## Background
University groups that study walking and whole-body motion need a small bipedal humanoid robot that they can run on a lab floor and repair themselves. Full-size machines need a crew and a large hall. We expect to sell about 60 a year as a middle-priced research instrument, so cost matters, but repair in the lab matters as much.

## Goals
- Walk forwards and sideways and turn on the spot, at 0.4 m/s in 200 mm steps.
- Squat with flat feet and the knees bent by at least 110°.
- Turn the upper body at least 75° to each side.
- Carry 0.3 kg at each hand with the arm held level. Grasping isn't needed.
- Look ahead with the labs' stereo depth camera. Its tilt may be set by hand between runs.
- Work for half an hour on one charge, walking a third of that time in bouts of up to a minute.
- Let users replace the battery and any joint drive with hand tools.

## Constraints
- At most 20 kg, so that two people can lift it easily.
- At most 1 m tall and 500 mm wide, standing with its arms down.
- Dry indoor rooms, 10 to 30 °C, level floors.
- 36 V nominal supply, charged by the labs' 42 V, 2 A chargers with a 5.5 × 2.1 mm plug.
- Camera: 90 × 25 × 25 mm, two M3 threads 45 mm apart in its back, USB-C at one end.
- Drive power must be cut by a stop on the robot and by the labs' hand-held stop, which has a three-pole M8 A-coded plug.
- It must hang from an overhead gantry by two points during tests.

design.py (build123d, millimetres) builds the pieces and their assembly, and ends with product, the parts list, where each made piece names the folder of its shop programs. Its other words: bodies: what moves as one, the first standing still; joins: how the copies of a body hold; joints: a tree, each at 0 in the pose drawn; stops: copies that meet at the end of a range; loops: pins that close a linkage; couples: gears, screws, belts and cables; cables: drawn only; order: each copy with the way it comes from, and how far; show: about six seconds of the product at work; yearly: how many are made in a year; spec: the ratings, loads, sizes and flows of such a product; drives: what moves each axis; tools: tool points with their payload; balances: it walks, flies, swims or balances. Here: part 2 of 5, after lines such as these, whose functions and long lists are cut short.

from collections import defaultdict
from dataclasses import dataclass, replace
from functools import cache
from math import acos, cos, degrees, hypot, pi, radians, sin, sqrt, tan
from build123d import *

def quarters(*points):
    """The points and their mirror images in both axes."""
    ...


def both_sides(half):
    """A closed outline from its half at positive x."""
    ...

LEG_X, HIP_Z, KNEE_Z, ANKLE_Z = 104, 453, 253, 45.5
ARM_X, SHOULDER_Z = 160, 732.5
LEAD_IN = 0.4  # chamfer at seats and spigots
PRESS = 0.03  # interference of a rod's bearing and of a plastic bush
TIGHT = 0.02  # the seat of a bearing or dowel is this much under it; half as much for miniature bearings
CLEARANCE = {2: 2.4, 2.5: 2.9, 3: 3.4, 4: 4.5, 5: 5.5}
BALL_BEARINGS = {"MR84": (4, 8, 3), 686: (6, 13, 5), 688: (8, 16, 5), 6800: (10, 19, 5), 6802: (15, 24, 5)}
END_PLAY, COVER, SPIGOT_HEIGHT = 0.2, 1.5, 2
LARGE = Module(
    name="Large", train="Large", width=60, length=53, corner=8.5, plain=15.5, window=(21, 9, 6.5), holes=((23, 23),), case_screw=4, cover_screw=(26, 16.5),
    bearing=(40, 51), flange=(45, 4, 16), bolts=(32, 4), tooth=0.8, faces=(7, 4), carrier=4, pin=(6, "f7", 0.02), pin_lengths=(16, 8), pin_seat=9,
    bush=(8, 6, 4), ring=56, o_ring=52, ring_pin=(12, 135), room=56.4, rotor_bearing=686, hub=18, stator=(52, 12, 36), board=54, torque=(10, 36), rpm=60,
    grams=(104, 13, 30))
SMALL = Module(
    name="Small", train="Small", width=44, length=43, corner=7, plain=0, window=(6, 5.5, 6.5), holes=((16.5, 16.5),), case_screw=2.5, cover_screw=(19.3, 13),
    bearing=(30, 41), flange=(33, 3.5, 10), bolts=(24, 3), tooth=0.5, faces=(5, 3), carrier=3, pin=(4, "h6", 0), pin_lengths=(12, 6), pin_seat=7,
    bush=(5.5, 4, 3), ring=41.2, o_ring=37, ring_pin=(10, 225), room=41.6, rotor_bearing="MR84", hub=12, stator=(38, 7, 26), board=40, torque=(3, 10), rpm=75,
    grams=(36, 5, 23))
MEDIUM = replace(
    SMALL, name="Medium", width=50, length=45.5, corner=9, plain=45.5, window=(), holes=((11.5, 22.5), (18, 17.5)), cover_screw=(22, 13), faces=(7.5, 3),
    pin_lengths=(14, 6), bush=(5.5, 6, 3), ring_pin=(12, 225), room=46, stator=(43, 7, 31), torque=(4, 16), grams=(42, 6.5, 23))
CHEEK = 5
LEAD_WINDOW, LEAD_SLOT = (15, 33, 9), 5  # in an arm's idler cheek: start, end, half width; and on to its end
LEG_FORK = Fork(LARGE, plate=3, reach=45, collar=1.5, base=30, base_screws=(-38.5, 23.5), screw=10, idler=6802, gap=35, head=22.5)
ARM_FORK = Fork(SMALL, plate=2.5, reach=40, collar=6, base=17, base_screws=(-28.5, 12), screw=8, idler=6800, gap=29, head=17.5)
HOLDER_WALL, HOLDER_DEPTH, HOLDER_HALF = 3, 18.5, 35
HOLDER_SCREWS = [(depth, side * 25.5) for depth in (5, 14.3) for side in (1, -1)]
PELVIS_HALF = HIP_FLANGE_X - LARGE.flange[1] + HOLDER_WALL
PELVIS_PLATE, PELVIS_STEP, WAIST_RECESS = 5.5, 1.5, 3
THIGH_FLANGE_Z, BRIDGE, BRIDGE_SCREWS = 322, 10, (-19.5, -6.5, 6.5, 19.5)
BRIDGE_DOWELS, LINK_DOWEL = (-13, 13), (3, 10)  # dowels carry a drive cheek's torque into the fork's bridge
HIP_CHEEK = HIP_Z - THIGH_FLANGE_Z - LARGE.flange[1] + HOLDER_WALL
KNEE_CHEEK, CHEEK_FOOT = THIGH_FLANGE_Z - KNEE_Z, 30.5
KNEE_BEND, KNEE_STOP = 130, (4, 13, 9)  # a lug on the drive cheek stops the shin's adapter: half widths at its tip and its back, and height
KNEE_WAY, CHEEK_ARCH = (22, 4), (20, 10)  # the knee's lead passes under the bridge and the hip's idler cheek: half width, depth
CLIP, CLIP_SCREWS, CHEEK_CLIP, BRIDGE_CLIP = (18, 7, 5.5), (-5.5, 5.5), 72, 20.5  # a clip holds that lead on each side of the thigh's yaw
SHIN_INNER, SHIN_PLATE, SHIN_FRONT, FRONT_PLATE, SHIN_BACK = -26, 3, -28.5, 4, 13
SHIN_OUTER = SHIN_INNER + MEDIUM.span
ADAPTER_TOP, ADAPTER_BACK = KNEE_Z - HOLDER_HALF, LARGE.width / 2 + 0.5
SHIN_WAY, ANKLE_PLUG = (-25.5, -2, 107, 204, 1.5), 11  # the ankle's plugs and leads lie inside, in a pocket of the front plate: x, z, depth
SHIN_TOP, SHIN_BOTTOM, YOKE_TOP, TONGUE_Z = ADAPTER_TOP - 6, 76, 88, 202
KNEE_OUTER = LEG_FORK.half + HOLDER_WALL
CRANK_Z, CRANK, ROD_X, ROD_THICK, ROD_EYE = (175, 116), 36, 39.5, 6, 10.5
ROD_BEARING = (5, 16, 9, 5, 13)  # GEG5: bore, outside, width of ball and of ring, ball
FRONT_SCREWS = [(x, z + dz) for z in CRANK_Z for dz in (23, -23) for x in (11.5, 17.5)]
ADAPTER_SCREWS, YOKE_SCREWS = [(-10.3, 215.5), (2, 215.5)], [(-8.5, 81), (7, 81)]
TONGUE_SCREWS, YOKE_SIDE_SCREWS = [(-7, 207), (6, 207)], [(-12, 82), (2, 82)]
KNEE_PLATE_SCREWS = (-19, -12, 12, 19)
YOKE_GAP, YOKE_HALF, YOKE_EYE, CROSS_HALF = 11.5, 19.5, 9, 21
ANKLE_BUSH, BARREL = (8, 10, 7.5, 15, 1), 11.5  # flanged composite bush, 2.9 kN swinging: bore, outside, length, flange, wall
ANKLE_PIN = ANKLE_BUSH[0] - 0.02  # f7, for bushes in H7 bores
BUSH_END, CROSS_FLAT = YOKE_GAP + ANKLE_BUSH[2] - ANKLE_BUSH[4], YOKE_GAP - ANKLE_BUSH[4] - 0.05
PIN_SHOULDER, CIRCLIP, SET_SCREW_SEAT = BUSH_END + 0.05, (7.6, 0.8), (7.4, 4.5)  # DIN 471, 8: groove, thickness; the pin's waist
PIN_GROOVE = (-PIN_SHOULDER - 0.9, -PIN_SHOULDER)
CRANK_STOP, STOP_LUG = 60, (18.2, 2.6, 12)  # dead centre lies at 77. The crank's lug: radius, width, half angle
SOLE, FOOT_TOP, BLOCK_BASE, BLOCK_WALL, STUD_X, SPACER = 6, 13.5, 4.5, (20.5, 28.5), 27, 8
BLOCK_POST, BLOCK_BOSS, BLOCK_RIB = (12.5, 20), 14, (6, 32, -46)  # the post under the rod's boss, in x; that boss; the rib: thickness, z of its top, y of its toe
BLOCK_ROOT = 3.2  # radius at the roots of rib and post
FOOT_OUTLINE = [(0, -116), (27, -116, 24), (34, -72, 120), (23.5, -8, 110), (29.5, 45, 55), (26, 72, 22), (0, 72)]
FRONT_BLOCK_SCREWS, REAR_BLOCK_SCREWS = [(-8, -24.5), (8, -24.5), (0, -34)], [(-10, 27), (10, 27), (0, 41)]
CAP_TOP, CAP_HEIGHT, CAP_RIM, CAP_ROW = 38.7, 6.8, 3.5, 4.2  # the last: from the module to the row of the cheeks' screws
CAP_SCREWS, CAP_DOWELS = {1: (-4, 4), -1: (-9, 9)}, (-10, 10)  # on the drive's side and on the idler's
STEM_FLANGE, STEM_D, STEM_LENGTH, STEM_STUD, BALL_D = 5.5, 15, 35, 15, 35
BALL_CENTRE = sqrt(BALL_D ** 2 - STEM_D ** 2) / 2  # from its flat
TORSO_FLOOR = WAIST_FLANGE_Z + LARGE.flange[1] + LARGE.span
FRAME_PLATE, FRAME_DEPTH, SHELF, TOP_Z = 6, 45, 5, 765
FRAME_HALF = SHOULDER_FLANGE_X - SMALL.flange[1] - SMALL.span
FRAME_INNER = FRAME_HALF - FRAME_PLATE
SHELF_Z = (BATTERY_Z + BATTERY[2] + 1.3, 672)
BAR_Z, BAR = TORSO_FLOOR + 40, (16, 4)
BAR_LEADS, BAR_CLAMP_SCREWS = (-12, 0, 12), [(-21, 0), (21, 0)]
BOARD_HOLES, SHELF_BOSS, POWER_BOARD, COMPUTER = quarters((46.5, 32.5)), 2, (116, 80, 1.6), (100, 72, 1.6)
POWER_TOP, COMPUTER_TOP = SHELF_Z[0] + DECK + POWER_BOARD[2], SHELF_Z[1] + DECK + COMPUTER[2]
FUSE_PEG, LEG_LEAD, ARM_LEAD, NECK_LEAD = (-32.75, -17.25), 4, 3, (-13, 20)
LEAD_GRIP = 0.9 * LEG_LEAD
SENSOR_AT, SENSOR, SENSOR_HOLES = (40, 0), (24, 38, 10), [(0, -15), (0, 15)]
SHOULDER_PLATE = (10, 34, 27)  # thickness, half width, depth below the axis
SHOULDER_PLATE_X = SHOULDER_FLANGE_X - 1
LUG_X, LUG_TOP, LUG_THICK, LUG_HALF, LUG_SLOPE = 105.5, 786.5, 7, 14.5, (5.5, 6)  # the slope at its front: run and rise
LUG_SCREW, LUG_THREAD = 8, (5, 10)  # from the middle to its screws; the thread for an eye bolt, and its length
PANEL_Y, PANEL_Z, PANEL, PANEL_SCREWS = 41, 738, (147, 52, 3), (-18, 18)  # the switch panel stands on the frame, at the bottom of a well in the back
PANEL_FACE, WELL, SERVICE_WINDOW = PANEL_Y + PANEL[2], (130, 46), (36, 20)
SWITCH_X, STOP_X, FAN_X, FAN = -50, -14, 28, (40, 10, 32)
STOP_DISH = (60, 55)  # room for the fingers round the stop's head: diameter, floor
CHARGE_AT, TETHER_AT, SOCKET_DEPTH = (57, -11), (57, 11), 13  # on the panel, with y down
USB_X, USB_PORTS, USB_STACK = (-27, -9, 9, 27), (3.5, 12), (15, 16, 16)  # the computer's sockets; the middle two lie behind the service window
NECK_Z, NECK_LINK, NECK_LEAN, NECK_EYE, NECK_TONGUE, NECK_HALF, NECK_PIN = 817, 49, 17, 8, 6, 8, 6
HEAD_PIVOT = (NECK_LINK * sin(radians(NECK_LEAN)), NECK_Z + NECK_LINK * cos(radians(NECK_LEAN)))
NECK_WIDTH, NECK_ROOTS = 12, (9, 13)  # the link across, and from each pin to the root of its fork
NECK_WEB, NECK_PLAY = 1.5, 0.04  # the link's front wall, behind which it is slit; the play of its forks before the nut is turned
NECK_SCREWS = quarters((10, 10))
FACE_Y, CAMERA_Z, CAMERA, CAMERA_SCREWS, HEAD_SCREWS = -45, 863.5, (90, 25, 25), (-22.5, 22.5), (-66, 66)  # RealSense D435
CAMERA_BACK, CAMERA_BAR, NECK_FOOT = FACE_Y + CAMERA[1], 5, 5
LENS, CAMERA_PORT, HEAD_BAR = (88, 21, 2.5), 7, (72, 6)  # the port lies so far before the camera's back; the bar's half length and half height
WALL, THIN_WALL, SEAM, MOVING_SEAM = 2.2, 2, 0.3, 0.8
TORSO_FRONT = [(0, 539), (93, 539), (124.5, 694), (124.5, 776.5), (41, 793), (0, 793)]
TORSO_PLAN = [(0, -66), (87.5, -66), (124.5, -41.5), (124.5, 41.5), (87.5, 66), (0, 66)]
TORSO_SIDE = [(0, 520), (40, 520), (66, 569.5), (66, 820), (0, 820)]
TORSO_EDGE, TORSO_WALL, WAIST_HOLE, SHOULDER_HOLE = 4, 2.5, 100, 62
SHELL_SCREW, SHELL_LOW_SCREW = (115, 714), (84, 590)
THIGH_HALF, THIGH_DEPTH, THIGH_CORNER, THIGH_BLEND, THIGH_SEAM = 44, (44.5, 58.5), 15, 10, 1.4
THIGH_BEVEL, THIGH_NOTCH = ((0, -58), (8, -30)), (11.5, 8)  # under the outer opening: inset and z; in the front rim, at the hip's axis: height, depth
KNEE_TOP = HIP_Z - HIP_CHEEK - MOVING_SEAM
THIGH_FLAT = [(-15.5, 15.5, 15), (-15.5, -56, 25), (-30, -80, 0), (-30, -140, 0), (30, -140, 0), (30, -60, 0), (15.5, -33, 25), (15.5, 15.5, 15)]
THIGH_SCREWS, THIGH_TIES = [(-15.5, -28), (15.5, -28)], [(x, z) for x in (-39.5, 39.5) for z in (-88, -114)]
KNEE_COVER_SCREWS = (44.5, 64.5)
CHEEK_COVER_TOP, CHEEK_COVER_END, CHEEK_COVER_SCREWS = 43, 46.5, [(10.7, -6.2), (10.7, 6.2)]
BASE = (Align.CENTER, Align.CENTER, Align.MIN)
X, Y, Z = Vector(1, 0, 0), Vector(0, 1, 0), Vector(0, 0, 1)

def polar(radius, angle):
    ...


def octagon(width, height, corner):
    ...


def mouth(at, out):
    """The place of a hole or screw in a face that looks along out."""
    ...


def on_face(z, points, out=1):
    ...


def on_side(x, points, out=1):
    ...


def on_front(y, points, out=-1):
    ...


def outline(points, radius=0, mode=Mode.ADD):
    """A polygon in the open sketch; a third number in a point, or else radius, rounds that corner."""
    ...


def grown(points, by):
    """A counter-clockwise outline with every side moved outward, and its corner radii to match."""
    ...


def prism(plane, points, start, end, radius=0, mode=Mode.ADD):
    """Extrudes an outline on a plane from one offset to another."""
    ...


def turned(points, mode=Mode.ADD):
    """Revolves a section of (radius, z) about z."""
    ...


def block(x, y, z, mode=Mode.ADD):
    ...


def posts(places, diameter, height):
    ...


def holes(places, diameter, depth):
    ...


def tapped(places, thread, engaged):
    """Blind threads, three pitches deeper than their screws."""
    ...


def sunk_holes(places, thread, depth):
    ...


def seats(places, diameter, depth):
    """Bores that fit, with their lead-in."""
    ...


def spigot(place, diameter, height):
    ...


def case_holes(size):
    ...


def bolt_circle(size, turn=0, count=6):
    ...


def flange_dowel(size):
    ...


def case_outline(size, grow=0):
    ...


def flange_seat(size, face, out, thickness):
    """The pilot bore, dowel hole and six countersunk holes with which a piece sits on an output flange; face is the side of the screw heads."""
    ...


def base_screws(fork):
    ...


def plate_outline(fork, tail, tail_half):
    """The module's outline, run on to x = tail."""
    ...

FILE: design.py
def make_face_plate(fork):
    size, top = fork.size, fork.half + fork.plate
    with BuildPart() as plate:
        prism(Plane.XY, plate_outline(fork, fork.collar - fork.reach, fork.base), fork.half, top)
        holes(on_face(top, [(0, 0)]), size.flange[0] + 1, fork.plate)
        sunk_holes(on_face(top, case_holes(size) + base_screws(fork)), size.case_screw, fork.plate)
    return plate.part


def idler_stub(fork):
    bore, _, width = BALL_BEARINGS[fork.idler]
    posts(on_face(-fork.half, [(0, 0)], -1), bore + 2.5, fork.gap - fork.half)
    spigot(mouth((0, 0, -fork.gap), -Z), bore + TIGHT / 2, width - 0.8)
    holes(on_face(-fork.half, [(0, 0)]), bore - 5, fork.gap + width)


def make_idler_plate(fork):
    size, back = fork.size, -fork.half - fork.plate
    with BuildPart() as plate:
        prism(Plane.XY, plate_outline(fork, fork.collar - fork.reach, fork.base), back, -fork.half)
        idler_stub(fork)
        sunk_holes(on_face(back, case_holes(size) + base_screws(fork), -1), size.case_screw, fork.plate)
    return plate.part


def cheek_blank(fork, side, drive, length, flare=None):
    """A cheek with its hub, which either bolts to the flange or holds the idler bearing. flare: where it starts and ends to widen."""
    inner, outer, r = side * fork.gap, side * (fork.gap + CHEEK), fork.head
    edge = [(0, r), *([(flare[0], r, 12), (flare[1], CHEEK_FOOT, 12), (length, CHEEK_FOOT)] if flare else [(length, r)])]
    with BuildSketch(Plane.XY.offset(inner), mode=Mode.PRIVATE) as shape:
        Circle(r)
        outline([*edge, *((p[0], -p[1], *p[2:]) for p in reversed(edge))])
    extrude(Plane.XY.offset(inner) * shape.sketch_local, CHEEK, dir=side * Z)
    if drive:
        face = fork.half + fork.size.flange[1]
        posts(on_face(face, [(0, 0)]), fork.size.flange[0] - 1, fork.gap - face)
        flange_seat(fork.size, outer, 1, outer - face)
    else:
        _, outside, width = BALL_BEARINGS[fork.idler]
        posts(on_face(inner, [(0, 0)]), outside + 3, 1.5)
        holes(on_face(outer, [(0, 0)], -1), outside - 2, CHEEK + 1.5)
        seats(on_face(outer, [(0, 0)], -1), outside - TIGHT, width)
    return outer


def hip_cheek_screws():
    return [(HIP_CHEEK - depth, y) for depth, y in HOLDER_SCREWS]


def make_hip_cheek(drive):
    side = 1 if drive else -1
    with BuildPart() as cheek:
        outer = cheek_blank(LEG_FORK, side, drive, HIP_CHEEK, (80, 104))
        with BuildSketch(Plane.XY.offset(side * LEG_FORK.gap)):
            start = 40 if drive else CHEEK_CLIP + 9
            outline([(start, -11), (112, -14), (112, 14), (start, 11)], 7)
            if not drive:  # the knee's lead comes out at the window, and goes in under the arch, which the shin stays clear of
                outline([(39, -12.5), (51, -12.5), (51, 12.5), (39, 12.5)], 3.2)
                with Locations((60.5, 0)), GridLocations(1, 10, 1, 3):
                    SlotOverall(6, 2.4, rotation=90)
                outline([(HIP_CHEEK + x, y) for x, y in quarters(CHEEK_ARCH[::-1])], 4)
                with Locations(*[(CHEEK_CLIP, y) for y in CLIP_SCREWS]):
                    Circle(1)
        extrude(amount=CHEEK, dir=side * Z, mode=Mode.SUBTRACT)
        sunk_holes(on_face(outer, hip_cheek_screws(), side), 4, CHEEK)
        cover_screws = on_face(outer, [(-z, x) for x, z in THIGH_SCREWS], side)
        posts([place * Pos(0, 0, -CHEEK - 1.5) for place in cover_screws], 7, 1.5)
        holes(cover_screws, 3, CHEEK + 1.5)
    return cheek.part


def on_knee_cheek(row):
    return [(KNEE_CHEEK - BRIDGE / 2, y) for y in row]


def knee_stop():
    """The lug's outline. Its slopes lie where the back of the shin's adapter comes to, for either leg."""
    tip, half, _ = KNEE_STOP
    height = lambda y: (ADAPTER_BACK - y * cos(radians(KNEE_BEND))) / sin(radians(KNEE_BEND))
    return [(x, y) for y, x in both_sides([(tip, height(tip)), (half, height(half)), (half, KNEE_CHEEK - BRIDGE - 0.1)])]


def make_knee_cheek(drive):
    side, window = (1, 40) if drive else (-1, 52)
    with BuildPart() as cheek:
        outer = cheek_blank(LEG_FORK, side, drive, KNEE_CHEEK, (26, 39))
        prism(Plane.XY, [(26, -10), (window, -14), (window, 14), (26, 10)], side * LEG_FORK.gap, outer, 6, Mode.SUBTRACT)
        sunk_holes(on_face(outer, on_knee_cheek(BRIDGE_SCREWS), side), 4, CHEEK)
        if drive:
            holes(on_face(outer, on_knee_cheek(BRIDGE_DOWELS)), LINK_DOWEL[0] + TIGHT, CHEEK)
            prism(Plane.XY, knee_stop(), LEG_FORK.gap - KNEE_STOP[2], LEG_FORK.gap)
        for edge in (1, -1):
            tapped(on_front(edge * CHEEK_FOOT, [(x, outer - side * CHEEK / 2) for x in KNEE_COVER_SCREWS], edge), 2.5, 5)
    return cheek.part


def on_arm_cheek(row):
    return [(CAP_TOP + CAP_HEIGHT - CAP_ROW, y) for y in row]


def make_arm_cheek(drive):
    side = 1 if drive else -1
    with BuildPart() as cheek:
        outer = cheek_blank(ARM_FORK, side, drive, CAP_TOP + CAP_HEIGHT)
        sunk_holes(on_face(outer, on_arm_cheek(CAP_SCREWS[side]), side), 3, CHEEK)
        holes(on_face(outer, CHEEK_COVER_SCREWS, side), 2, CHEEK + drive * (ARM_FORK.gap - ARM_FORK.half - SMALL.flange[1]))
        if drive:
            holes(on_face(outer, on_arm_cheek(CAP_DOWELS)), LINK_DOWEL[0] + TIGHT, CHEEK)
        else:  # the next module's lead lies in here, and crosses the joint close to its axis
            start, end, half = LEAD_WINDOW
            way_out = [(start, half, 4.5), (end, half, 4.5), (end, LEAD_SLOT / 2, 1.5), (CAP_TOP + CAP_HEIGHT, LEAD_SLOT / 2)]
            prism(Plane.XY, [*way_out, *((p[0], -p[1], *p[2:]) for p in reversed(way_out))], outer, -ARM_FORK.gap, mode=Mode.SUBTRACT)
    return cheek.part


def make_arm_cap():
    """Sits on the rear of a small module, z = 0, and is the bridge of the fork above it."""
    half, gap = SMALL.width / 2, ARM_FORK.gap
    with BuildPart() as cap:
        prism(Plane.XY, octagon(SMALL.width, SMALL.width, SMALL.corner - 1.5), 0, CAP_RIM)
        block((-gap, gap), (-half + 9, half - 9), (0, CAP_HEIGHT))
        block((-8.5, -4.5), (-half, half), (CAP_RIM, CAP_HEIGHT), Mode.SUBTRACT)
        prism(Plane.XY, [(-gap - 3, -LEAD_SLOT / 2), (-half - 1, -LEAD_SLOT / 2), (-half - 1, LEAD_SLOT / 2), (-gap - 3, LEAD_SLOT / 2)], 0, CAP_HEIGHT, 2,
              Mode.SUBTRACT)  # way of the lead
        sunk_holes(on_face(CAP_RIM, case_holes(SMALL)), 2.5, CAP_RIM)
        for side in (1, -1):
            tapped(on_side(side * gap, [(y, CAP_ROW) for y in CAP_SCREWS[side]], side), 3, 7)
        holes(on_side(gap, [(y, CAP_ROW) for y in CAP_DOWELS]), LINK_DOWEL[0] - TIGHT, LINK_DOWEL[1] - CHEEK + 0.5)
    return cap.part


def make_holder(ends):
    """Takes the front of a large module, in that module's frame. Its lugs fill the module's corners at both ends of y, or at one."""
    half, corner, back = LARGE.width / 2, LARGE.corner - 1.5, HOLDER_WALL - HOLDER_DEPTH
    far = [(half, -HOLDER_HALF)] if ends == 2 else [(half - corner, -half), (half, corner - half)]
    with BuildPart() as holder:
        prism(Plane.XY, both_sides([*far, (half, HOLDER_HALF)]), 0, HOLDER_WALL)
        for end in (1, -1)[:ends]:
            saddle = [(half, HOLDER_HALF), (half, half - LARGE.corner + 1), (half - 0.8, half - LARGE.corner + 1), (half - LARGE.corner, half + 0.2)]
            prism(Plane.XY, both_sides([(x, end * y) for x, y in saddle]), back, 0)
            holes(on_front(end * HOLDER_HALF, [(x, HOLDER_WALL - depth) for depth, x in HOLDER_SCREWS], end), 4, 12)
        holes(on_face(HOLDER_WALL, [(0, 0)]), LARGE.flange[0] + 1, HOLDER_WALL)
        sunk_holes(on_face(HOLDER_WALL, case_holes(LARGE)), 4, HOLDER_WALL)
    return holder.part


def pelvis_screws():
    return [(side * (PELVIS_HALF - depth), y) for side in (1, -1) for depth, y in HOLDER_SCREWS]


def make_pelvis_plate(top):
    """Lies on the holders at z = 0, with a step between them."""
    half, inner = LARGE.width / 2, PELVIS_HALF - HOLDER_DEPTH
    with BuildPart() as plate:
        block((-PELVIS_HALF, PELVIS_HALF), (-half, half), (0, PELVIS_PLATE))
        block((0.05 - inner, inner - 0.05), (-half, half), (-PELVIS_STEP, 0))
        holes(on_face(PELVIS_PLATE, pelvis_screws()), CLEARANCE[4], PELVIS_PLATE)
        if top:
            holes(on_face(PELVIS_PLATE, [(0, 0)]), LARGE.flange[0] + 1, WAIST_RECESS)
            flange_seat(LARGE, -PELVIS_STEP, -1, PELVIS_STEP + PELVIS_PLATE - WAIST_RECESS)
        else:
            prism(Plane.XY, [(-30, -18), (30, -18), (30, 18), (-30, 18)], -PELVIS_STEP, PELVIS_PLATE, 8, Mode.SUBTRACT)
    return plate.part


def make_knee_bridge():
    """Hangs on the thigh's flange at z = 0 and joins the knee's cheeks."""
    gap, (half, depth) = LEG_FORK.gap, KNEE_WAY
    with BuildPart() as bridge:
        block((-gap, gap), (-24, 24), (-BRIDGE, 0))
        block((-half, half), (-24, 24), (-BRIDGE, depth - BRIDGE), Mode.SUBTRACT)
        flange_seat(LARGE, depth - BRIDGE, -1, BRIDGE - depth)
        holes(on_face(0, quarters((CLIP_SCREWS[1], BRIDGE_CLIP))), 2, BRIDGE)  # each leg takes its front pair
        for side in (1, -1):
            tapped(on_side(side * gap, [(y, -BRIDGE / 2) for y in BRIDGE_SCREWS], side), 4, 7)
        holes(on_side(gap, [(y, -BRIDGE / 2) for y in BRIDGE_DOWELS]), LINK_DOWEL[0] - TIGHT, LINK_DOWEL[1] - CHEEK + 0.5)
    return bridge.part


def lead_groove(x, half):
    """Along y, open at z = 0. The sheath is squeezed by a tenth, and has room to bulge."""
    r = LEG_LEAD / 2 + 0.3
    prism(Plane.XZ, [(x - r, 0), (x + r, 0), (x + r, LEAD_GRIP, 1.5), (x - r, LEAD_GRIP, 1.5)], -half, half, mode=Mode.SUBTRACT)


def clip_screws():
    return on_face(CLIP[2], [(x, 0) for x in CLIP_SCREWS])


def make_lead_clip():
    length, width, height = CLIP
    with BuildPart() as clip:
        prism(Plane.XY, quarters((length / 2, width / 2)), 0, height, 2)
        lead_groove(0, width / 2)
        sunk_holes(clip_screws(), 2, height)
    return clip.part


def knee_plate_screws():
    return [((ADAPTER_TOP + SHIN_TOP) / 2 - KNEE_Z + 0.2, y) for y in KNEE_PLATE_SCREWS]


def make_knee_plate():
    """The knee's idler plate, which stands on the shin's adapter."""
    fork, end = LEG_FORK, SHIN_TOP - KNEE_Z
    back = -fork.half - fork.plate
    with BuildPart() as plate:
        prism(Plane.XY, plate_outline(fork, end, LARGE.width / 2), back, -fork.half)
        idler_stub(fork)
        prism(Plane.XY, [(end, -7), (end + 10, -7, 2), (end + 10, 7, 2), (end, 7)], back, -fork.half, mode=Mode.SUBTRACT)
        sunk_holes(on_face(back, case_holes(LARGE), -1), 4, fork.plate)
        sunk_holes(on_face(back, knee_plate_screws(), -1), 2.5, fork.plate)
    return plate.part


# ---------------------------------------------------------------- shin and foot; the left ones, with x outward

def adapter_bolts():
    return [(KNEE_OUTER - depth, y) for depth, y in HOLDER_SCREWS]


def make_shin_adapter():
    inner = -LEG_FORK.half
    with BuildPart() as adapter:
        block((inner, KNEE_OUTER), (SHIN_FRONT, ADAPTER_BACK), (SHIN_TOP, ADAPTER_TOP))
        block((11, KNEE_OUTER), (SHIN_FRONT - FRONT_PLATE, SHIN_FRONT), (SHIN_TOP, ADAPTER_TOP))
        block((-18, 9), (SHIN_FRONT, -14), (ADAPTER_TOP, ADAPTER_TOP + 3))
        block((SHIN_INNER, SHIN_OUTER), (-14, SHIN_BACK), (TONGUE_Z, SHIN_TOP))
        for front, top in ((-12, ADAPTER_TOP), (-20, SHIN_TOP)):  # the ankle's lead goes down through it, and forward
            prism(Plane.XY, [(-15.5, front), (10, front), (10, 8), (-15.5, 8)], TONGUE_Z, top, 4, Mode.SUBTRACT)
        sunk_holes(on_face(SHIN_TOP, adapter_bolts(), -1), 4, ADAPTER_TOP - SHIN_TOP)
        tapped(on_front(SHIN_FRONT, ADAPTER_SCREWS), 4, 8)
        tapped(on_side(inner, [(y, KNEE_Z + x) for x, y in knee_plate_screws()], -1), 2.5, 5)
        tapped(on_side(SHIN_INNER, TONGUE_SCREWS, -1) + on_side(SHIN_OUTER, TONGUE_SCREWS), 3, 7)
    return adapter.part


def make_shin_front():
    inner, outer, face = SHIN_INNER - SHIN_PLATE, SHIN_OUTER + SHIN_PLATE, SHIN_FRONT - FRONT_PLATE
    with BuildPart() as plate:
        prism(Plane.XZ, [(inner, 91), (inner + 9, SHIN_BOTTOM), (outer, SHIN_BOTTOM), (outer, TONGUE_Z, 2), (KNEE_OUTER, TONGUE_Z), (KNEE_OUTER, SHIN_TOP),
                         (9, SHIN_TOP), (9, ADAPTER_TOP + 3), (-17, ADAPTER_TOP + 3), (-17, SHIN_TOP), (inner, SHIN_TOP)], -SHIN_FRONT, -face)
        left, right, low, high, depth = SHIN_WAY  # its floor keeps the plugs in
        prism(Plane.XZ, [(left, low), (right, low), (right, high), (left, high)], -SHIN_FRONT, depth - SHIN_FRONT, 3.5, Mode.SUBTRACT)
        sunk_holes(on_front(face, ADAPTER_SCREWS + YOKE_SCREWS), 4, FRONT_PLATE)
        sunk_holes(on_front(face, FRONT_SCREWS), 2.5, FRONT_PLATE)
    return plate.part


def ankle_screws(rear_only=False):
    """In a side plate, as (y, z). The outer plate has none of those nearest its front edge."""
    return [(y, z + dz) for z in CRANK_Z for y, dz in case_holes(MEDIUM) if not (rear_only and y < -SHIN_BACK)]


def side_plate_outline(bottom, notch):
    ear, back = 21.7, []
    for z in CRANK_Z[::-1]:
        socket = [(ear, z - 8), (SHIN_BACK, z - 8, 1.5), (SHIN_BACK, z + 8, 1.5), (ear, z + 8)] if notch else []
        back += [(SHIN_BACK + 1.5, z - 26.5), (ear, z - 19.5), *socket, (ear, z + 19.5), (SHIN_BACK + 1.5, z + 26.5)]
    return [(SHIN_FRONT, bottom), (SHIN_BACK - 4, bottom), *back, (SHIN_BACK + 1.5, SHIN_TOP), (SHIN_FRONT, SHIN_TOP)]


def between_modules(start, end):
    middle = sum(CRANK_Z) / 2
    prism(Plane.YZ, [(-7, middle - 4), (7.5, middle - 4), (7.5, middle + 4), (-7, middle + 4)], start, end, 1.6, Mode.SUBTRACT)


def tie_slots(start, points, length):
    """For cable ties, through a side plate."""
    for y, z in points:
        prism(Plane.YZ, [(y + dy, z + dz) for dy, dz in quarters((length / 2, 0.9))], start, start + SHIN_PLATE, 0.85, Mode.SUBTRACT)


def make_shin_inner():
    face = SHIN_INNER - SHIN_PLATE
    with BuildPart() as plate:
        prism(Plane.YZ, side_plate_outline(YOKE_TOP, True), face, SHIN_INNER)
        between_modules(face, SHIN_INNER)
        with BuildSketch(Plane.YZ.offset(face)):  # cooling grooves over each driver
            with Locations(*[(y, z) for y in (-4.5, 0, 4.5) for z in CRANK_Z]):
                SlotOverall(47, 2.6, rotation=90)
        extrude(amount=1.5, mode=Mode.SUBTRACT)
        tie_slots(face, [(0, CRANK_Z[0] + 26)], 9)
        holes(on_side(face, [(8.5, z - 9.5) for z in CRANK_Z], -1), 1.6, SHIN_PLATE)
        sunk_holes(on_side(face, ankle_screws(), -1), 2.5, SHIN_PLATE)
        sunk_holes(on_side(face, TONGUE_SCREWS, -1), 3, SHIN_PLATE)
    return plate.part


def lug_way(width, half_angle, turn=0):
    """A round-ended arc about a crank's axis, in the open sketch."""
    SlotArc(Edge.make_three_point_arc(*(polar(STOP_LUG[0], turn + k * half_angle) for k in (-1, 0, 1))), width)

def make_shin_outer():
    """Holds the fronts of both ankle modules. Lugs in their corners take the front plate's screws, and two noses round each flange stop its crank."""
    face, half, corner = SHIN_OUTER + SHIN_PLATE, MEDIUM.width / 2 + 0.2, MEDIUM.corner
    upper, lower = CRANK_Z
    with BuildPart() as plate:
        prism(Plane.YZ, side_plate_outline(SHIN_BOTTOM, False), SHIN_OUTER, face)
        block((face, KNEE_OUTER), (SHIN_FRONT, -14), (TONGUE_Z, SHIN_TOP))
        for low, high in ((upper + half - corner, upper + 30), (lower + half - corner, upper - half + corner), (YOKE_TOP + 0.2, lower - half + corner)):
            reach = corner - half - 1
            below = [(SHIN_FRONT, low), (-half, low), (reach, low + corner - 1)] if low > lower else [(SHIN_FRONT, low), (reach, low)]
            above = [(reach, high - corner + 1), (-half, high), (SHIN_FRONT, high)] if high < upper else [(reach, high), (SHIN_FRONT, high)]
            prism(Plane.YZ, below + above, 6, SHIN_OUTER)
        holes(on_side(face, [(0, z) for z in CRANK_Z]), MEDIUM.flange[0] + 1, SHIN_PLATE)
        with BuildSketch(Plane.YZ.offset(SHIN_OUTER)):
            for z, turn in zip(CRANK_Z, (0, 180)):
                with Locations((0, z)):
                    lug_way(STOP_LUG[1] + 0.5, CRANK_STOP + STOP_LUG[2], turn)
                    lug_way(STOP_LUG[1] + 0.5, 155 - CRANK_STOP - STOP_LUG[2], turn + 180)
        extrude(amount=SHIN_PLATE, mode=Mode.SUBTRACT)
        between_modules(SHIN_OUTER, face)
        tie_slots(SHIN_OUTER, [(2, upper + 26), (2, lower - 22)], 5)
        sunk_holes(on_side(face, ankle_screws(True)), 2.5, SHIN_PLATE)
        sunk_holes(on_side(face, TONGUE_SCREWS + YOKE_SIDE_SCREWS), 3, SHIN_PLATE)
        tapped(on_front(SHIN_FRONT, FRONT_SCREWS), 2.5, 4)
    return plate.part


def make_ankle_yoke():
    """Both eyes are bored in one stroke. The bushes go in from between them, and their flanges locate the cross."""
    with BuildPart() as yoke:
        waist = [(-YOKE_HALF, SHIN_BOTTOM, 10), (-YOKE_HALF, SHIN_BOTTOM - 4), (YOKE_HALF, SHIN_BOTTOM - 4), (YOKE_HALF, SHIN_BOTTOM)]
        prism(Plane.XZ, [*waist, (SHIN_OUTER, SHIN_BOTTOM), (SHIN_OUTER, YOKE_TOP), (SHIN_INNER, YOKE_TOP)], -YOKE_EYE, -SHIN_FRONT)
        block((SHIN_INNER, SHIN_OUTER), (SHIN_FRONT, -YOKE_EYE), (ANKLE_Z, SHIN_BOTTOM), Mode.SUBTRACT)
        block((SHIN_INNER, SHIN_OUTER), (-YOKE_EYE - 6, YOKE_EYE), (YOKE_TOP, CRANK_Z[1] - MEDIUM.width / 2))  # the lower module stands on it
        with BuildSketch(Plane.YZ):
            with Locations((0, ANKLE_Z)):
                Circle(YOKE_EYE)
                Rectangle(2 * YOKE_EYE, SHIN_BOTTOM - ANKLE_Z, align=(Align.CENTER, Align.MIN))
        extrude(amount=YOKE_HALF, both=True)
        prism(Plane.XZ, both_sides([(YOKE_GAP, 30), (YOKE_GAP, 72.5, 11)]), -YOKE_EYE, YOKE_EYE, mode=Mode.SUBTRACT)
        holes(on_side(YOKE_HALF, [(0, ANKLE_Z)]), ANKLE_BUSH[1], 2 * YOKE_HALF)
        holes(on_side(YOKE_HALF, [(0, ANKLE_Z)]), 15, YOKE_HALF - BUSH_END)  # room for the circlip
        tapped(on_front(SHIN_FRONT, YOKE_SCREWS), 4, 8)
        tapped(on_side(SHIN_OUTER, YOKE_SIDE_SCREWS), 3, 7)
    return yoke.part


def make_ankle_cross():
    """Its trunnions, along z, are the roll axis; the pitch pin slides through its barrel, whose flats run on the bushes' flanges."""
    bore, _, width = BALL_BEARINGS[688]
    end = CROSS_HALF + width + 1
    half = [(BARREL, 7), (6, 9), (6, CROSS_HALF - 2), (5.2, CROSS_HALF - 2), (5.2, CROSS_HALF), (bore / 2, CROSS_HALF), (bore / 2, end - LEAD_IN),
            (bore / 2 - LEAD_IN, end), (0, end)]
    with BuildPart() as cross:
        turned([*((r, -z) for r, z in reversed(half)), *half])
        block((-CROSS_FLAT, CROSS_FLAT), (-BARREL - 1, BARREL + 1), (-end, end), Mode.INTERSECT)
        holes(on_side(CROSS_FLAT, [(0, 0)]), ANKLE_BUSH[0], 2 * CROSS_FLAT)
        holes(on_front(BARREL, [(0, 0)], 1), 4, BARREL)  # for the set screw
    return cross.part


def make_ankle_pin():
    """A set screw in its waist makes it turn with the cross; head and circlip keep it in."""
    r, end, floor, (low, high) = ANKLE_PIN / 2, YOKE_HALF + 0.3, CIRCLIP[0] / 2, PIN_GROOVE
    head, waist, half = ANKLE_BUSH[1] / 2 - 0.1, SET_SCREW_SEAT[0] / 2, SET_SCREW_SEAT[1] / 2
    with BuildPart() as pin:
        turned([(0, -end), (r - 0.3, -end), (r, 0.3 - end), (r, low), (floor, low), (floor, high), (r, high), (r, -half), (waist, -half), (waist, half), (r, half),
                (r, PIN_SHOULDER), (head, PIN_SHOULDER), (head, end + 1.5), (head - 0.5, end + 2), (0, end + 2)])
    return pin.part


def make_crank():
    """In its module's frame, from the flange's face."""
    disc, seat = MEDIUM.flange[0] / 2 + 1, ROD_X - ROD_BEARING[2] / 2 - SHIN_OUTER - MEDIUM.flange[1]
    side = degrees(acos((disc - 8) / CRANK))
    with BuildPart() as crank:
        Cylinder(disc, 1.5, align=BASE)
        posts(on_face(0, [(6.5, 0)]), 28, 1.5)  # root of the lug
        with BuildSketch():
            lug_way(*STOP_LUG[1:])
        extrude(amount=SEAM - MEDIUM.flange[1])
        with BuildSketch(Plane.XY.offset(1.5)):
            Circle(disc)
            with Locations((CRANK, 0)):
                Circle(8)
            outline([polar(disc, -side), (CRANK + polar(8, side)[0], -polar(8, side)[1]), (CRANK + polar(8, side)[0], polar(8, side)[1]), polar(disc, side)])
        extrude(amount=5)
        posts(on_face(6.5, [(CRANK, 0)]), 13, seat - 8.5)
        posts(on_face(6.5, [(CRANK, 0)]), 8, seat - 6.5)
        holes(on_face(seat, [(CRANK, 0)]), 5, seat)
        seats(on_face(0, [(0, 0)], -1), MEDIUM.flange[2], SPIGOT_HEIGHT + 0.5)
        holes(on_face(0, flange_dowel(MEDIUM), -1), MEDIUM.dowel[0] + TIGHT, MEDIUM.dowel[0] + 0.6)
        sunk_holes(on_face(6.5, bolt_circle(MEDIUM, 60, 3)), 3, 6.5)
    return crank.part


def make_rod(length, drilled=False):
    """Along x, from the lower eye."""
    shank = 4
    with BuildPart() as rod:
        with BuildSketch():
            with Locations((0, 0), (length, 0)):
                Circle(ROD_EYE)
            Rectangle(length, 2 * shank, align=(Align.MIN, Align.CENTER))
            fillet([v for v in vertices() if abs(abs(v.Y) - shank) < 0.01], 14)
        extrude(amount=ROD_THICK / 2, both=True)
        seats(on_face(ROD_THICK / 2, [(0, 0), (length, 0)]), ROD_BEARING[1] - PRESS, ROD_THICK)
        if drilled:
            holes(on_face(ROD_THICK / 2, [(ROD_EYE + 0.5, 0), (length - ROD_EYE - 0.5, 0)]), 1.6, ROD_THICK)
    return rod.part


def make_rod_spacer():
    """Its wide foot takes the rod's bending, so that the screw only pulls. It stands on z = 0."""
    bore = ROD_BEARING[0] / 2 + 0.05
    with BuildPart() as spacer:
        turned([(bore, 0), (6, 0), (6, 2), (4, SPACER - 1.5), (4, SPACER), (bore, SPACER)])
    return spacer.part


def make_rod_bearing(ball):
    bore, outside, width, ring, sphere = ROD_BEARING
    with BuildPart() as part:
        Cylinder(outside / 2, width if ball else ring)
        Sphere(sphere / 2 - 0.02 * ball, mode=Mode.INTERSECT if ball else Mode.SUBTRACT)
        Cylinder(bore / 2, width, mode=Mode.SUBTRACT)
    return part.part


def block_bearing(side):
    """The roll bearing's seat in a pivot block, from the side of the ankle."""
    _, outside, width = BALL_BEARINGS[688]
    place = on_front(side * BLOCK_WALL[0], [(0, ANKLE_Z)], -side)
    holes(place, outside - 2.5, BLOCK_WALL[1] - BLOCK_WALL[0])
    seats(place, outside - TIGHT / 2, CROSS_HALF + width - BLOCK_WALL[0])


def make_front_block():
    (inner, outer), (near, far), (thick, high, toe) = BLOCK_WALL, BLOCK_POST, BLOCK_RIB
    top, boss, root = FOOT_TOP + BLOCK_BASE, BLOCK_BOSS / 2, BLOCK_ROOT
    with BuildPart(mode=Mode.PRIVATE) as rib:
        prism(Plane.YZ, [(1 - outer, FOOT_TOP), (1 - outer, high + 2), (-outer, high + 2), (-outer, high, root), (toe, top, root), (toe - 2, top),
                         (toe - 2, FOOT_TOP)], -thick - root, thick + root)
        prism(Plane.XZ, both_sides([(thick + root, FOOT_TOP), (thick + root, top), (thick / 2, top, root), (thick / 2, ANKLE_Z)]), 0, 60, mode=Mode.INTERSECT)
    with BuildPart() as pivot:
        prism(Plane.XY, [(-12, -0.1), (-15, -inner, 20), (-15, -44, 8), (-9, -60, 5), (9, -60, 5), (15, -48, 8), (far + 1, -45, 3), (far + 1, 1 - inner, 2),
                         (12, -10, 12), (12, -0.1)], FOOT_TOP, top)
        prism(Plane.XZ, [(-14.5, top), (far, top), (far, ANKLE_Z + boss), (12.5, ANKLE_Z + boss, 5), (8, ANKLE_Z + 15, 8), (-14.5, ANKLE_Z + 15, 13.5)], inner, outer)
        prism(Plane.XZ, [(near - root - 1, FOOT_TOP), (far, FOOT_TOP), (far, ANKLE_Z), (near, ANKLE_Z), (near, top, root), (near - root - 1, top)], outer, CRANK + boss)
        posts(on_side(near, [(-CRANK, ANKLE_Z)]), BLOCK_BOSS, STUD_X - near)
        block(BLOCK_POST, (-CRANK, -outer), (ANKLE_Z, ANKLE_Z + boss))  # the boss runs out square to the wall
        add(rib.part)
        block_bearing(-1)
        holes(on_front(-outer, [(0, ANKLE_Z)]), 17.5, 1)
        holes(on_side(STUD_X, [(-CRANK, ANKLE_Z)]), 5, STUD_X - near)
        tapped(on_face(FOOT_TOP, FRONT_BLOCK_SCREWS, -1), 4, 8.5)
    return pivot.part


def make_rear_block():
    inner, outer = BLOCK_WALL
    top = FOOT_TOP + BLOCK_BASE
    with BuildPart() as pivot:
        prism(Plane.XY, [(-12, 0.1), (12, 0.1), (12, 10, 12), (17, inner, 8), (17, 52, 5), (-17, 52, 5), (-17, inner, 8), (-12, 10, 12)], FOOT_TOP, top)
        prism(Plane.XZ, both_sides([(15.5, top), (15.5, 52, 1.5)]), -47, -inner)
        posts(on_front(inner, [(0, ANKLE_Z)], 1), 25, outer - inner)
        block((15.5, 23), (CRANK - 7, CRANK + 7), (ANKLE_Z - 7.5, 52))
        posts(on_side(23, [(CRANK, ANKLE_Z)]), 12, STUD_X - 23)
        prism(Plane.XZ, [(-11, 29, 3), (9, 29, 3), (9, 60), (-11, 60)], -47, -outer, mode=Mode.SUBTRACT)
        block_bearing(1)
        tapped(on_side(STUD_X, [(CRANK, ANKLE_Z)]), 5, 8)
        tapped(on_face(FOOT_TOP, REAR_BLOCK_SCREWS, -1), 4, 8.5)
    return pivot.part


def make_foot_plate():
    with BuildPart() as plate:
        prism(Plane.XY, both_sides(FOOT_OUTLINE), SOLE, FOOT_TOP)
        fillet(plate.edges().group_by(Axis.Z)[-1], 3)
        for y0, y1, half in ((-102, -48, 19), (-14, 16, 14), (48, 65, 16)):
            prism(Plane.XY, [(-half, y0), (half, y0), (half, y1), (-half, y1)], SOLE, SOLE + 3.5, 8, Mode.SUBTRACT)
        sunk_holes(on_face(SOLE, FRONT_BLOCK_SCREWS + REAR_BLOCK_SCREWS, -1), 4, FOOT_TOP - SOLE)
    return plate.part


def make_sole():
    with BuildPart() as sole:
        prism(Plane.XY, both_sides(FOOT_OUTLINE), 0, SOLE)
        with BuildSketch(Plane.YZ):  # tread
            with Locations((FOOT_OUTLINE[0][1] + 94, 0)), GridLocations(7.5, 1, 23, 1):
                Trapezoid(2.6, 1.6, 75, align=(Align.CENTER, Align.MIN))
        extrude(amount=40, both=True, mode=Mode.SUBTRACT)
    return sole.part


# ---------------------------------------------------------------- hand

def make_hand_stem():
    """From the wrist's flange along z. Its stud is M10, for the brass bush of a ball knob."""
    r, stem, end = SMALL.flange[0] / 2 - 0.5, STEM_D / 2, STEM_LENGTH + STEM_STUD
    with BuildPart() as part:
        turned([(0, 0), (r - LEAD_IN, 0), (r, LEAD_IN), (r, STEM_FLANGE - LEAD_IN), (r - LEAD_IN, STEM_FLANGE), (stem, STEM_FLANGE), (stem, STEM_LENGTH),
                (3.9, STEM_LENGTH),
                (3.9, STEM_LENGTH + 3), (5, STEM_LENGTH + 3), (5, end - 1), (4, end), (0, end)])
        seats(on_face(0, [(0, 0)], -1), SMALL.flange[2], SPIGOT_HEIGHT + 0.5)
        holes(on_face(0, flange_dowel(SMALL), -1), SMALL.dowel[0] + TIGHT, SMALL.dowel[0] + 0.6)
        holes(on_face(STEM_FLANGE, bolt_circle(SMALL)), CLEARANCE[3], STEM_FLANGE)
        holes(on_face(STEM_FLANGE, bolt_circle(SMALL)), 6.3, STEM_FLANGE - 2.5)
    return part.part


def make_hand_ball():
    """From its flat along z."""
    with BuildPart() as ball:
        with Locations((0, 0, BALL_CENTRE)):
            Sphere(BALL_D / 2)
        split(bisect_by=Plane.XY)
        holes(on_face(0, [(0, 0)], -1), 10, STEM_STUD + 5)
    return ball.part


# ---------------------------------------------------------------- torso frame, neck and head

def frame_edge_screws(y):
    return quarters((FRAME_HALF - FRAME_PLATE / 2, y))


def make_torso_floor():
    with BuildPart() as plate:
        prism(Plane.XY, quarters((FRAME_HALF, FRAME_DEPTH)), 0, FRAME_PLATE, 2)
        for side in (1, -1):
            prism(Plane.XY, [(side * 36, -33), (side * 60, -33), (side * 60, 33), (side * 36, 33)], 0, FRAME_PLATE, 6, Mode.SUBTRACT)
        holes(on_face(FRAME_PLATE, [(0, 0)]), 28, FRAME_PLATE)
        prism(Plane.XY, both_sides([(8, FRAME_DEPTH - 7), (8, FRAME_DEPTH + 9)]), 0, FRAME_PLATE, 6, Mode.SUBTRACT)  # way of the waist's lead
        sunk_holes(on_face(FRAME_PLATE, case_holes(LARGE)), 4, FRAME_PLATE)
        sunk_holes(on_face(0, frame_edge_screws(35) + [(x, 0) for x, _ in frame_edge_screws(0)[:2]], -1), 3, FRAME_PLATE)
    return plate.part


def shelf_screws():
    return [(y, z + SHELF / 2) for z in SHELF_Z for y in (-30, 30)]


def shoulder_screws():
    return [(y, SHOULDER_Z + z) for y, z in case_holes(SMALL)]


def make_torso_side():
    """The left one, in its place."""
    bottom, middle = TORSO_FLOOR + FRAME_PLATE, FRAME_HALF - FRAME_PLATE / 2
    with BuildPart() as plate:
        prism(Plane.YZ, both_sides([(FRAME_DEPTH, bottom), (FRAME_DEPTH, 690), (PANEL_Y, 706, 10), (PANEL_Y, TOP_Z)]), FRAME_INNER, FRAME_HALF)
        for low, high, half in ((bottom + 14, SHELF_Z[0] - 7, 31), (SHELF_Z[0] + 12, SHELF_Z[1] - 7, 35), (SHELF_Z[1] + 12, 704, 22),
            (SHOULDER_Z - 11, SHOULDER_Z + 11, 11)):
            prism(Plane.YZ, both_sides([(half, low), (half, high)]), FRAME_INNER, FRAME_HALF, 7, Mode.SUBTRACT)
        sunk_holes(on_side(FRAME_HALF, shelf_screws()), 3, FRAME_PLATE)
        sunk_holes(on_side(FRAME_INNER, shoulder_screws(), -1), 2.5, FRAME_PLATE)
        tapped(on_face(bottom, [(middle, y) for y in (-35, 0, 35)], -1) + on_face(TOP_Z, [(middle, y) for y in (-8, 8)]), 3, 7)
        for side in (1, -1):
            tapped(on_front(side * FRAME_DEPTH, [(middle, BAR_Z)], side), 3, 7)
            tapped(on_front(side * PANEL_Y, [(middle, PANEL_Z + z) for z in PANEL_SCREWS], side), 3, 7)
    return plate.part


def make_shelf():
    with BuildPart() as shelf:
        block((-FRAME_INNER, FRAME_INNER), (-40, 40), (0, SHELF))
        for side in (1, -1):
            prism(Plane.XY, [(side * 5, -25), (side * 44, -25), (side * 44, 25), (side * 5, 25)], 0, SHELF, 7, Mode.SUBTRACT)
            tapped(on_side(side * FRAME_INNER, [(y, SHELF / 2) for y, _ in shelf_screws()[:2]], side), 3, 6)
        for side in (1, -1):  # notches for the leads
            prism(Plane.XY, [(side * 51, -12), (side * 75, -12), (side * 75, 24), (side * 51, 24)], 0, SHELF, 3.5, Mode.SUBTRACT)
        posts(on_face(SHELF, BOARD_HOLES), 8, SHELF_BOSS)
        holes(on_face(SHELF + SHELF_BOSS, BOARD_HOLES), 3, SHELF + SHELF_BOSS)
    return shelf.part


def bar_screws():
    return [(x, 0) for x, _ in frame_edge_screws(0)[:2]]


def make_battery_bar():
    with BuildPart() as bar:
        prism(Plane.XY, quarters((FRAME_HALF + 2, BAR[0] / 2)), 0, BAR[1], 3)
        holes(on_face(BAR[1], bar_screws()), CLEARANCE[3], BAR[1])
        holes(on_face(BAR[1], BAR_CLAMP_SCREWS), 3, BAR[1])
    return bar.part


def make_lead_clamp():
    """Grips the leads of legs and waist on the rear bar, above the waist's slack."""
    half, height = BAR_CLAMP_SCREWS[1][0] + 5, LEG_LEAD + 2
    with BuildPart() as clamp:
        prism(Plane.XY, quarters((half, 5)), 0, height, 2)
        for x in BAR_LEADS:
            lead_groove(x, 5)
        holes(on_face(height, BAR_CLAMP_SCREWS), CLEARANCE[3], height)
        holes(on_face(height, BAR_CLAMP_SCREWS), 6.4, 1)
    return clamp.part


def panel_screws():
    return frame_edge_screws(PANEL_SCREWS[1])


def fan_screws():
    return [(FAN_X + x, y) for x, y in quarters((FAN[2] / 2, FAN[2] / 2))]


def make_switch_panel():
    """Carries all that is wired in the back, so the shells come off without a wire, and the robot can be run and stopped without them."""
    length, height, thick = PANEL
    with BuildPart() as panel:
        prism(Plane.XY, quarters((length / 2, height / 2)), 0, thick, 3)
        holes(on_face(thick, [(STOP_X, 0), (SWITCH_X, 0)]), 16.2, thick)
        holes(on_face(thick, [CHARGE_AT, TETHER_AT]), 8.1, thick)
        holes(on_face(thick, fan_screws()), CLEARANCE[3], thick)
        with BuildSketch():
            for k, slot in enumerate((20, 32, 36, 36, 32, 20)):
                with Locations((FAN_X, 5.5 * (k - 2.5))):
                    SlotOverall(slot, 3.5)
        extrude(amount=thick, mode=Mode.SUBTRACT)
        sunk_holes(on_face(thick, panel_screws()), 3, thick)
    return panel.part


def top_screws():
    return frame_edge_screws(8) + quarters((SHOULDER_PLATE_X - SHOULDER_PLATE[0] / 2, 20))


def lug_screws():
    return quarters((LUG_X, LUG_SCREW))


def sensor_screws():
    return [(SENSOR_AT[0] + x, SENSOR_AT[1] + y) for x, y in SENSOR_HOLES]


def make_torso_top():
    with BuildPart() as plate:
        prism(Plane.XY, quarters((SHOULDER_PLATE_X, 28)), 0, SHELF, 3)
        prism(Plane.XY, [(-55, -16), (-22, -16), (-22, 16), (-55, 16)], 0, SHELF, 6, Mode.SUBTRACT)
        for side in (1, -1):
            prism(Plane.XY, [(side * 76, -16), (side * 96, -16), (side * 96, 16), (side * 76, 16)], 0, SHELF, 6, Mode.SUBTRACT)
        sunk_holes(on_face(SHELF, top_screws()), 3, SHELF)
        sunk_holes(on_face(0, lug_screws(), -1), 4, SHELF)
        sunk_holes(on_face(0, NECK_SCREWS, -1), 3, SHELF)
        holes(on_face(SHELF, sensor_screws()), 3, SHELF)
    return plate.part


def make_shoulder_plate():
    """Holds the front of a shoulder module, in that module's frame with y up. The shells are screwed to its edges."""
    thick, half, below = SHOULDER_PLATE
    face, top = SMALL.flange[1] - 1, TOP_Z - SHOULDER_Z
    with BuildPart() as plate:
        prism(Plane.XY, both_sides([(half, -below, 3), (half, top)]), face - thick, face)
        prism(Plane.XY, case_outline(SMALL, 0.2), face - thick, 0, 2, Mode.SUBTRACT)
        holes(on_face(face, [(0, 0)]), SMALL.flange[0] + 1, face)
        prism(Plane.XY, both_sides([(15, 24.2), (15, 29.8)]), face - thick, face, 2.7, Mode.SUBTRACT)  # way of the arm's lead
        sunk_holes(on_face(face, case_holes(SMALL)), 2.5, face)
        tapped(on_front(top, [(x, face - thick / 2) for x in (-20, 20)], 1), 3, 7)
        for side in (1, -1):
            tapped(on_side(side * half, [(SHELL_SCREW[1] - SHOULDER_Z, SHELL_SCREW[0] - SHOULDER_PLATE_X + face)], side), 3, 7)
    return plate.part


def make_lifting_lug():
    """For its tests the robot is hung by an eye bolt in each of these. It stands on z = 0."""
    top, (run, rise) = LUG_TOP - TOP_Z - SHELF, LUG_SLOPE
    with BuildPart() as lug:
        prism(Plane.YZ, [(-LUG_HALF, 0), (LUG_HALF, 0), (LUG_HALF, top, 2), (run - LUG_HALF, top, 1), (-LUG_HALF, top - rise)], -LUG_THICK / 2, LUG_THICK / 2)
        tapped(on_face(top, [(0, 0)]), *LUG_THREAD)
        tapped(on_face(0, [(0, y) for y in (-LUG_SCREW, LUG_SCREW)], -1), 4, 7)
    return lug.part


def neck_tongue(centre, points):
    """A tongue for the neck's link to grip: an eye round a pin, joined to an outline in y and z."""
    with BuildSketch(Plane.YZ, mode=Mode.PRIVATE) as shape:
        outline(points)
        with Locations(centre):
            Circle(NECK_EYE)
    extrude(Plane.YZ * shape.sketch_local, NECK_TONGUE / 2, both=True)
    holes(on_side(NECK_TONGUE / 2, [centre]), NECK_PIN - TIGHT, NECK_TONGUE)


def make_neck_post():
    """Stands on z = 0."""
    height = NECK_Z - TOP_Z - SHELF
    with BuildPart() as post:
        prism(Plane.XY, quarters((15, 15)), 0, NECK_FOOT, 3)
        neck_tongue((0, height), both_sides([(15, 0), (15, NECK_FOOT), (NECK_EYE, NECK_FOOT, 6.5), (NECK_EYE, height)]))
        holes(on_face(NECK_FOOT, NECK_SCREWS), 3, NECK_FOOT)
    return post.part


def make_neck_link():
    """A clevis at each end, along x from the clamp screw, with y to the front.

    It is slit from behind. The screw draws the slit shut, the front wall gives, and both forks grip their tongues.
    """
    end, gap, front = NECK_LINK / 2, (NECK_TONGUE + NECK_PLAY) / 2, NECK_WIDTH / 2
    with BuildPart() as link:
        with BuildSketch() as side_view:
            Rectangle(NECK_LINK, NECK_WIDTH)
            with Locations((-end, 0), (end, 0)):
                Circle(NECK_EYE)
            fillet([v for v in side_view.vertices() if abs(v.Y) > 1], 4.5)
        extrude(amount=NECK_HALF, both=True)
        for side, root in zip((-1, 1), NECK_ROOTS):
            fork = [(end - root, -gap, 1.6), (NECK_LINK, -gap), (NECK_LINK, gap), (end - root, gap, 1.6)]
            prism(Plane.XZ, [(side * p[0], *p[1:]) for p in fork], -NECK_EYE, NECK_EYE, mode=Mode.SUBTRACT)
        block((-end, end), (-NECK_EYE, front - NECK_WEB), (-gap, gap), Mode.SUBTRACT)
        holes(on_face(NECK_HALF, [(-end, 0), (end, 0)]), NECK_PIN + 0.05, 2 * NECK_HALF)
        sunk_holes(on_face(-NECK_HALF, [(0, 0)], -1), 4, 2 * NECK_HALF)
    return link.part


def make_neck_nut():
    with BuildPart() as nut:
        prism(Plane.XY, quarters((10.5, 6)), 0, 8, 2.5)
        with BuildSketch():
            with Locations((-6.5, 0), (6.5, 0)):
                SlotOverall(8, 3.6, rotation=90)
        extrude(amount=8, mode=Mode.SUBTRACT)
        holes(on_face(8, [(0, 0)]), 4, 8)
    return nut.part


def camera_holes():
    return on_front(CAMERA_BACK, [(x, CAMERA_Z) for x in CAMERA_SCREWS + HEAD_SCREWS])


def make_head_bracket():
    (y, z), back, low, high = HEAD_PIVOT, CAMERA_BACK + CAMERA_BAR, CAMERA_Z - HEAD_BAR[1], CAMERA_Z + HEAD_BAR[1]
    with BuildPart() as bracket:
        prism(Plane.XY, both_sides([(HEAD_BAR[0], CAMERA_BACK), (HEAD_BAR[0], back), (NECK_TONGUE / 2, back, 6), (NECK_TONGUE / 2, 0)]), low, high)
        neck_tongue((y, z), [(back, low), (y, low), (y, high), (back, high)])
        holes(camera_holes(), CLEARANCE[3], CAMERA_BAR)
    return bracket.part


# ---------------------------------------------------------------- covers. Each skin is one solid; with a wall, it is the room inside.

def crown(plane, flat, flare, depth, top, bottom, wall=0):
    """A flat top on a plane, a wide bevel round it, and straight sides from there to the bottom."""
    rim, brow = grown(flat, flare - wall), top - depth - 0.7 * wall
    with BuildPart() as body:
        for height, points in ((brow, rim), (top - wall, grown(flat, -0.2 * wall))):
            with BuildSketch(plane.offset(height)):
                outline(points)
        loft(ruled=True)
        prism(plane, rim, bottom, brow)
    return body.part


@cache
def torso_skin(wall=0):
    with BuildPart() as body:
        prism(Plane.XZ, grown(both_sides(TORSO_FRONT), -wall), -80, 80)
        prism(Plane.XY, grown(both_sides(TORSO_PLAN), -wall), 500, 820, mode=Mode.INTERSECT)
        prism(Plane.YZ, grown(both_sides(TORSO_SIDE), -wall), -130, 130, mode=Mode.INTERSECT)
        fillet(body.edges(), TORSO_EDGE - wall)
    return body.part


def shell_bosses(points, start, diameter, side):
    """Bosses along y, from start out into the wall on that side."""
    with BuildPart() as bosses:
        posts(on_front(start, points, side), diameter, 80)
        add(torso_skin(TORSO_WALL / 2), mode=Mode.INTERSECT)
    return bosses.part


def mirrored(x, z):
    return [(x, z), (-x, z)]


def make_torso_shell(rear):
    side, edge = (1 if rear else -1), SHOULDER_PLATE[1]
    upper, lower = mirrored(*SHELL_SCREW), mirrored(*SHELL_LOW_SCREW)
    with BuildPart() as shell:
        add(torso_skin())
        add(torso_skin(TORSO_WALL), mode=Mode.SUBTRACT)
        block((-130, 130), (0, -side * 80), (500, 820), Mode.SUBTRACT)
        add(shell_bosses(upper, side * edge, 10, side))
        add(shell_bosses(lower, 0, 10, side))
        for x, z in lower:  # webs tie the long bosses to the flanks
            with BuildPart(mode=Mode.PRIVATE) as web:
                block((x, 1.3 * x), (0, side * 60), (z - 1, z + 1))
                add(torso_skin(TORSO_WALL / 2), mode=Mode.INTERSECT)
            add(web.part)
        holes(on_front(side * 80, upper, side), CLEARANCE[3], 80)
        holes(on_front(side * 80, upper, side), 6.5, 80 - edge - 3)
        holes(on_face(TORSO_FRONT[0][1] + 4, [(0, 0)]), WAIST_HOLE, 6)
        for way_out in (1, -1):
            holes(on_side(way_out * 130, [(0, SHOULDER_Z)], way_out), SHOULDER_HOLE, 9)
            prism(Plane.XY, [(way_out * LUG_X + x, y) for x, y in quarters((LUG_THICK / 2 + SEAM, LUG_HALF + SEAM))], TOP_Z, 820, mode=Mode.SUBTRACT)
        block((-3.5, 3.5), (-NECK_EYE - 0.5, NECK_EYE + 0.5), (TOP_Z, 820), Mode.SUBTRACT)
        if rear:
            back = TORSO_PLAN[-1][1]
            prism(Plane.XY, [(NECK_LEAD[0] + x, y) for x, y in quarters((4, NECK_LEAD[1] + 5))], TOP_Z, 820, 3.5, Mode.SUBTRACT)  # open to the seam
            holes(on_front(80, lower, 1), CLEARANCE[3], 80)
            holes(on_front(80, lower, 1), 6.5, 80 - 4)
            well = quarters((WELL[0] / 2, WELL[1] / 2))  # the stop's head stands 5 out of the back: a flat palm latches it, and so does the floor
            posts(on_front(back - 1, [(STOP_X, PANEL_Z)]), STOP_DISH[0] + 2 * TORSO_WALL, back - 1 - STOP_DISH[1] + TORSO_WALL)
            prism(Plane.XZ.shift_origin((0, 0, PANEL_Z)), grown(well, TORSO_WALL), 1 - back, -PANEL_FACE - SEAM, 3 + TORSO_WALL)
            prism(Plane.XZ.shift_origin((0, 0, PANEL_Z)), well, -back, -PANEL_FACE, 3, Mode.SUBTRACT)
            holes(on_front(back, [(STOP_X, PANEL_Z)], 1), STOP_DISH[0], back - STOP_DISH[1])
            with BuildSketch(Plane.XZ.offset(-back)):  # air comes in low and at the service window, and leaves at the fan
                with Locations((0, COMPUTER_TOP + USB_STACK[2] / 2)):
                    RectangleRounded(*SERVICE_WINDOW, 3)
                with Locations((0, 640)), GridLocations(48, 6, 2, 5):
                    SlotOverall(40, 3)
            extrude(amount=TORSO_WALL, mode=Mode.SUBTRACT)
        else:
            holes(on_front(0, lower, 1), 2.3, 12)
    return shell.part


def leg_section(half, depth, wall):
    return grown([(x, y, THIGH_BLEND) for x, y in octagon(2 * half, 2 * depth, THIGH_CORNER)], -wall)

@cache
def thigh_skin(wall=0):
    """The front half of the left thigh, from the hip's centre."""
    bottom, widest, notch = KNEE_TOP + THIGH_SEAM - HIP_Z, -63, LEG_FORK.gap + CHEEK
    with BuildPart() as body:
        for z, depth in ((bottom, THIGH_DEPTH[0]), (widest, THIGH_DEPTH[1] + 0.5), (40, THIGH_DEPTH[1] + 0.5)):
            with BuildSketch(Plane.XY.offset(z)):
                outline(leg_section(THIGH_HALF, depth, wall))
        loft(ruled=True)
        add(crown(Plane.XZ, THIGH_FLAT, 17.5, 7, THIGH_DEPTH[1], 0, wall), mode=Mode.INTERSECT)
        bevel = [(THIGH_HALF - wall - inset, z) for inset, z in THIGH_BEVEL]
        prism(Plane.XZ, [*bevel, *((50, z) for _, z in reversed(bevel))], -70, 70, mode=Mode.SUBTRACT)
        if not wall:  # the sides open for the hip's module; the inner one further, for the pelvis
            prism(Plane.YZ, both_sides([(notch, -42, 8), (notch, 50)]), 0, 60, mode=Mode.SUBTRACT)
            prism(Plane.YZ, both_sides([(notch, -65, 8), (notch, 50)]), -60, 0, mode=Mode.SUBTRACT)
    return body.part


def bosses_in(skin, places, diameter):
    with BuildPart() as bosses:
        posts(places, diameter, 70)
        add(skin, mode=Mode.INTERSECT)
    return bosses.part


def make_thigh_cover(rear):
    """The front half takes the screws that tie the two, the rear half their nuts."""
    cheek = LEG_FORK.gap + CHEEK
    with BuildPart() as cover:
        add(thigh_skin())
        add(thigh_skin(WALL), mode=Mode.SUBTRACT)
        add(bosses_in(thigh_skin(WALL / 2), on_front(-cheek, THIGH_SCREWS), 8))
        add(bosses_in(thigh_skin(WALL / 2), on_front(0, THIGH_TIES), 9.4))
        sunk_holes(on_front(-THIGH_DEPTH[1], THIGH_SCREWS), 3, 20)
        holes(on_front(-70, THIGH_TIES), CLEARANCE[3], 70)
        holes(on_front(-70, THIGH_TIES), 6.6, 70 - (7 if rear else 4))
        if rear:
            with BuildSketch(Plane.XZ.offset(4)):
                with Locations(*THIGH_TIES):
                    RegularPolygon(2.82, 6, major_radius=False)
            extrude(amount=3, mode=Mode.SUBTRACT)
            opening = [(-30, -140), (33.5, -140), (33.5, -103, 4), (23, -103, 4), (23, -116, 4), (-30, -116, 6)]  # in a squat, shin and crank enter here
            prism(Plane.XZ, opening, cheek - 5, 70, mode=Mode.SUBTRACT)
            mirror(about=Plane.XZ, mode=Mode.REPLACE)
        else:
            height, depth = THIGH_NOTCH
            block((-THIGH_HALF, 0), (-cheek - depth, 0), (-height / 2, height / 2), Mode.SUBTRACT)
    return cover.part
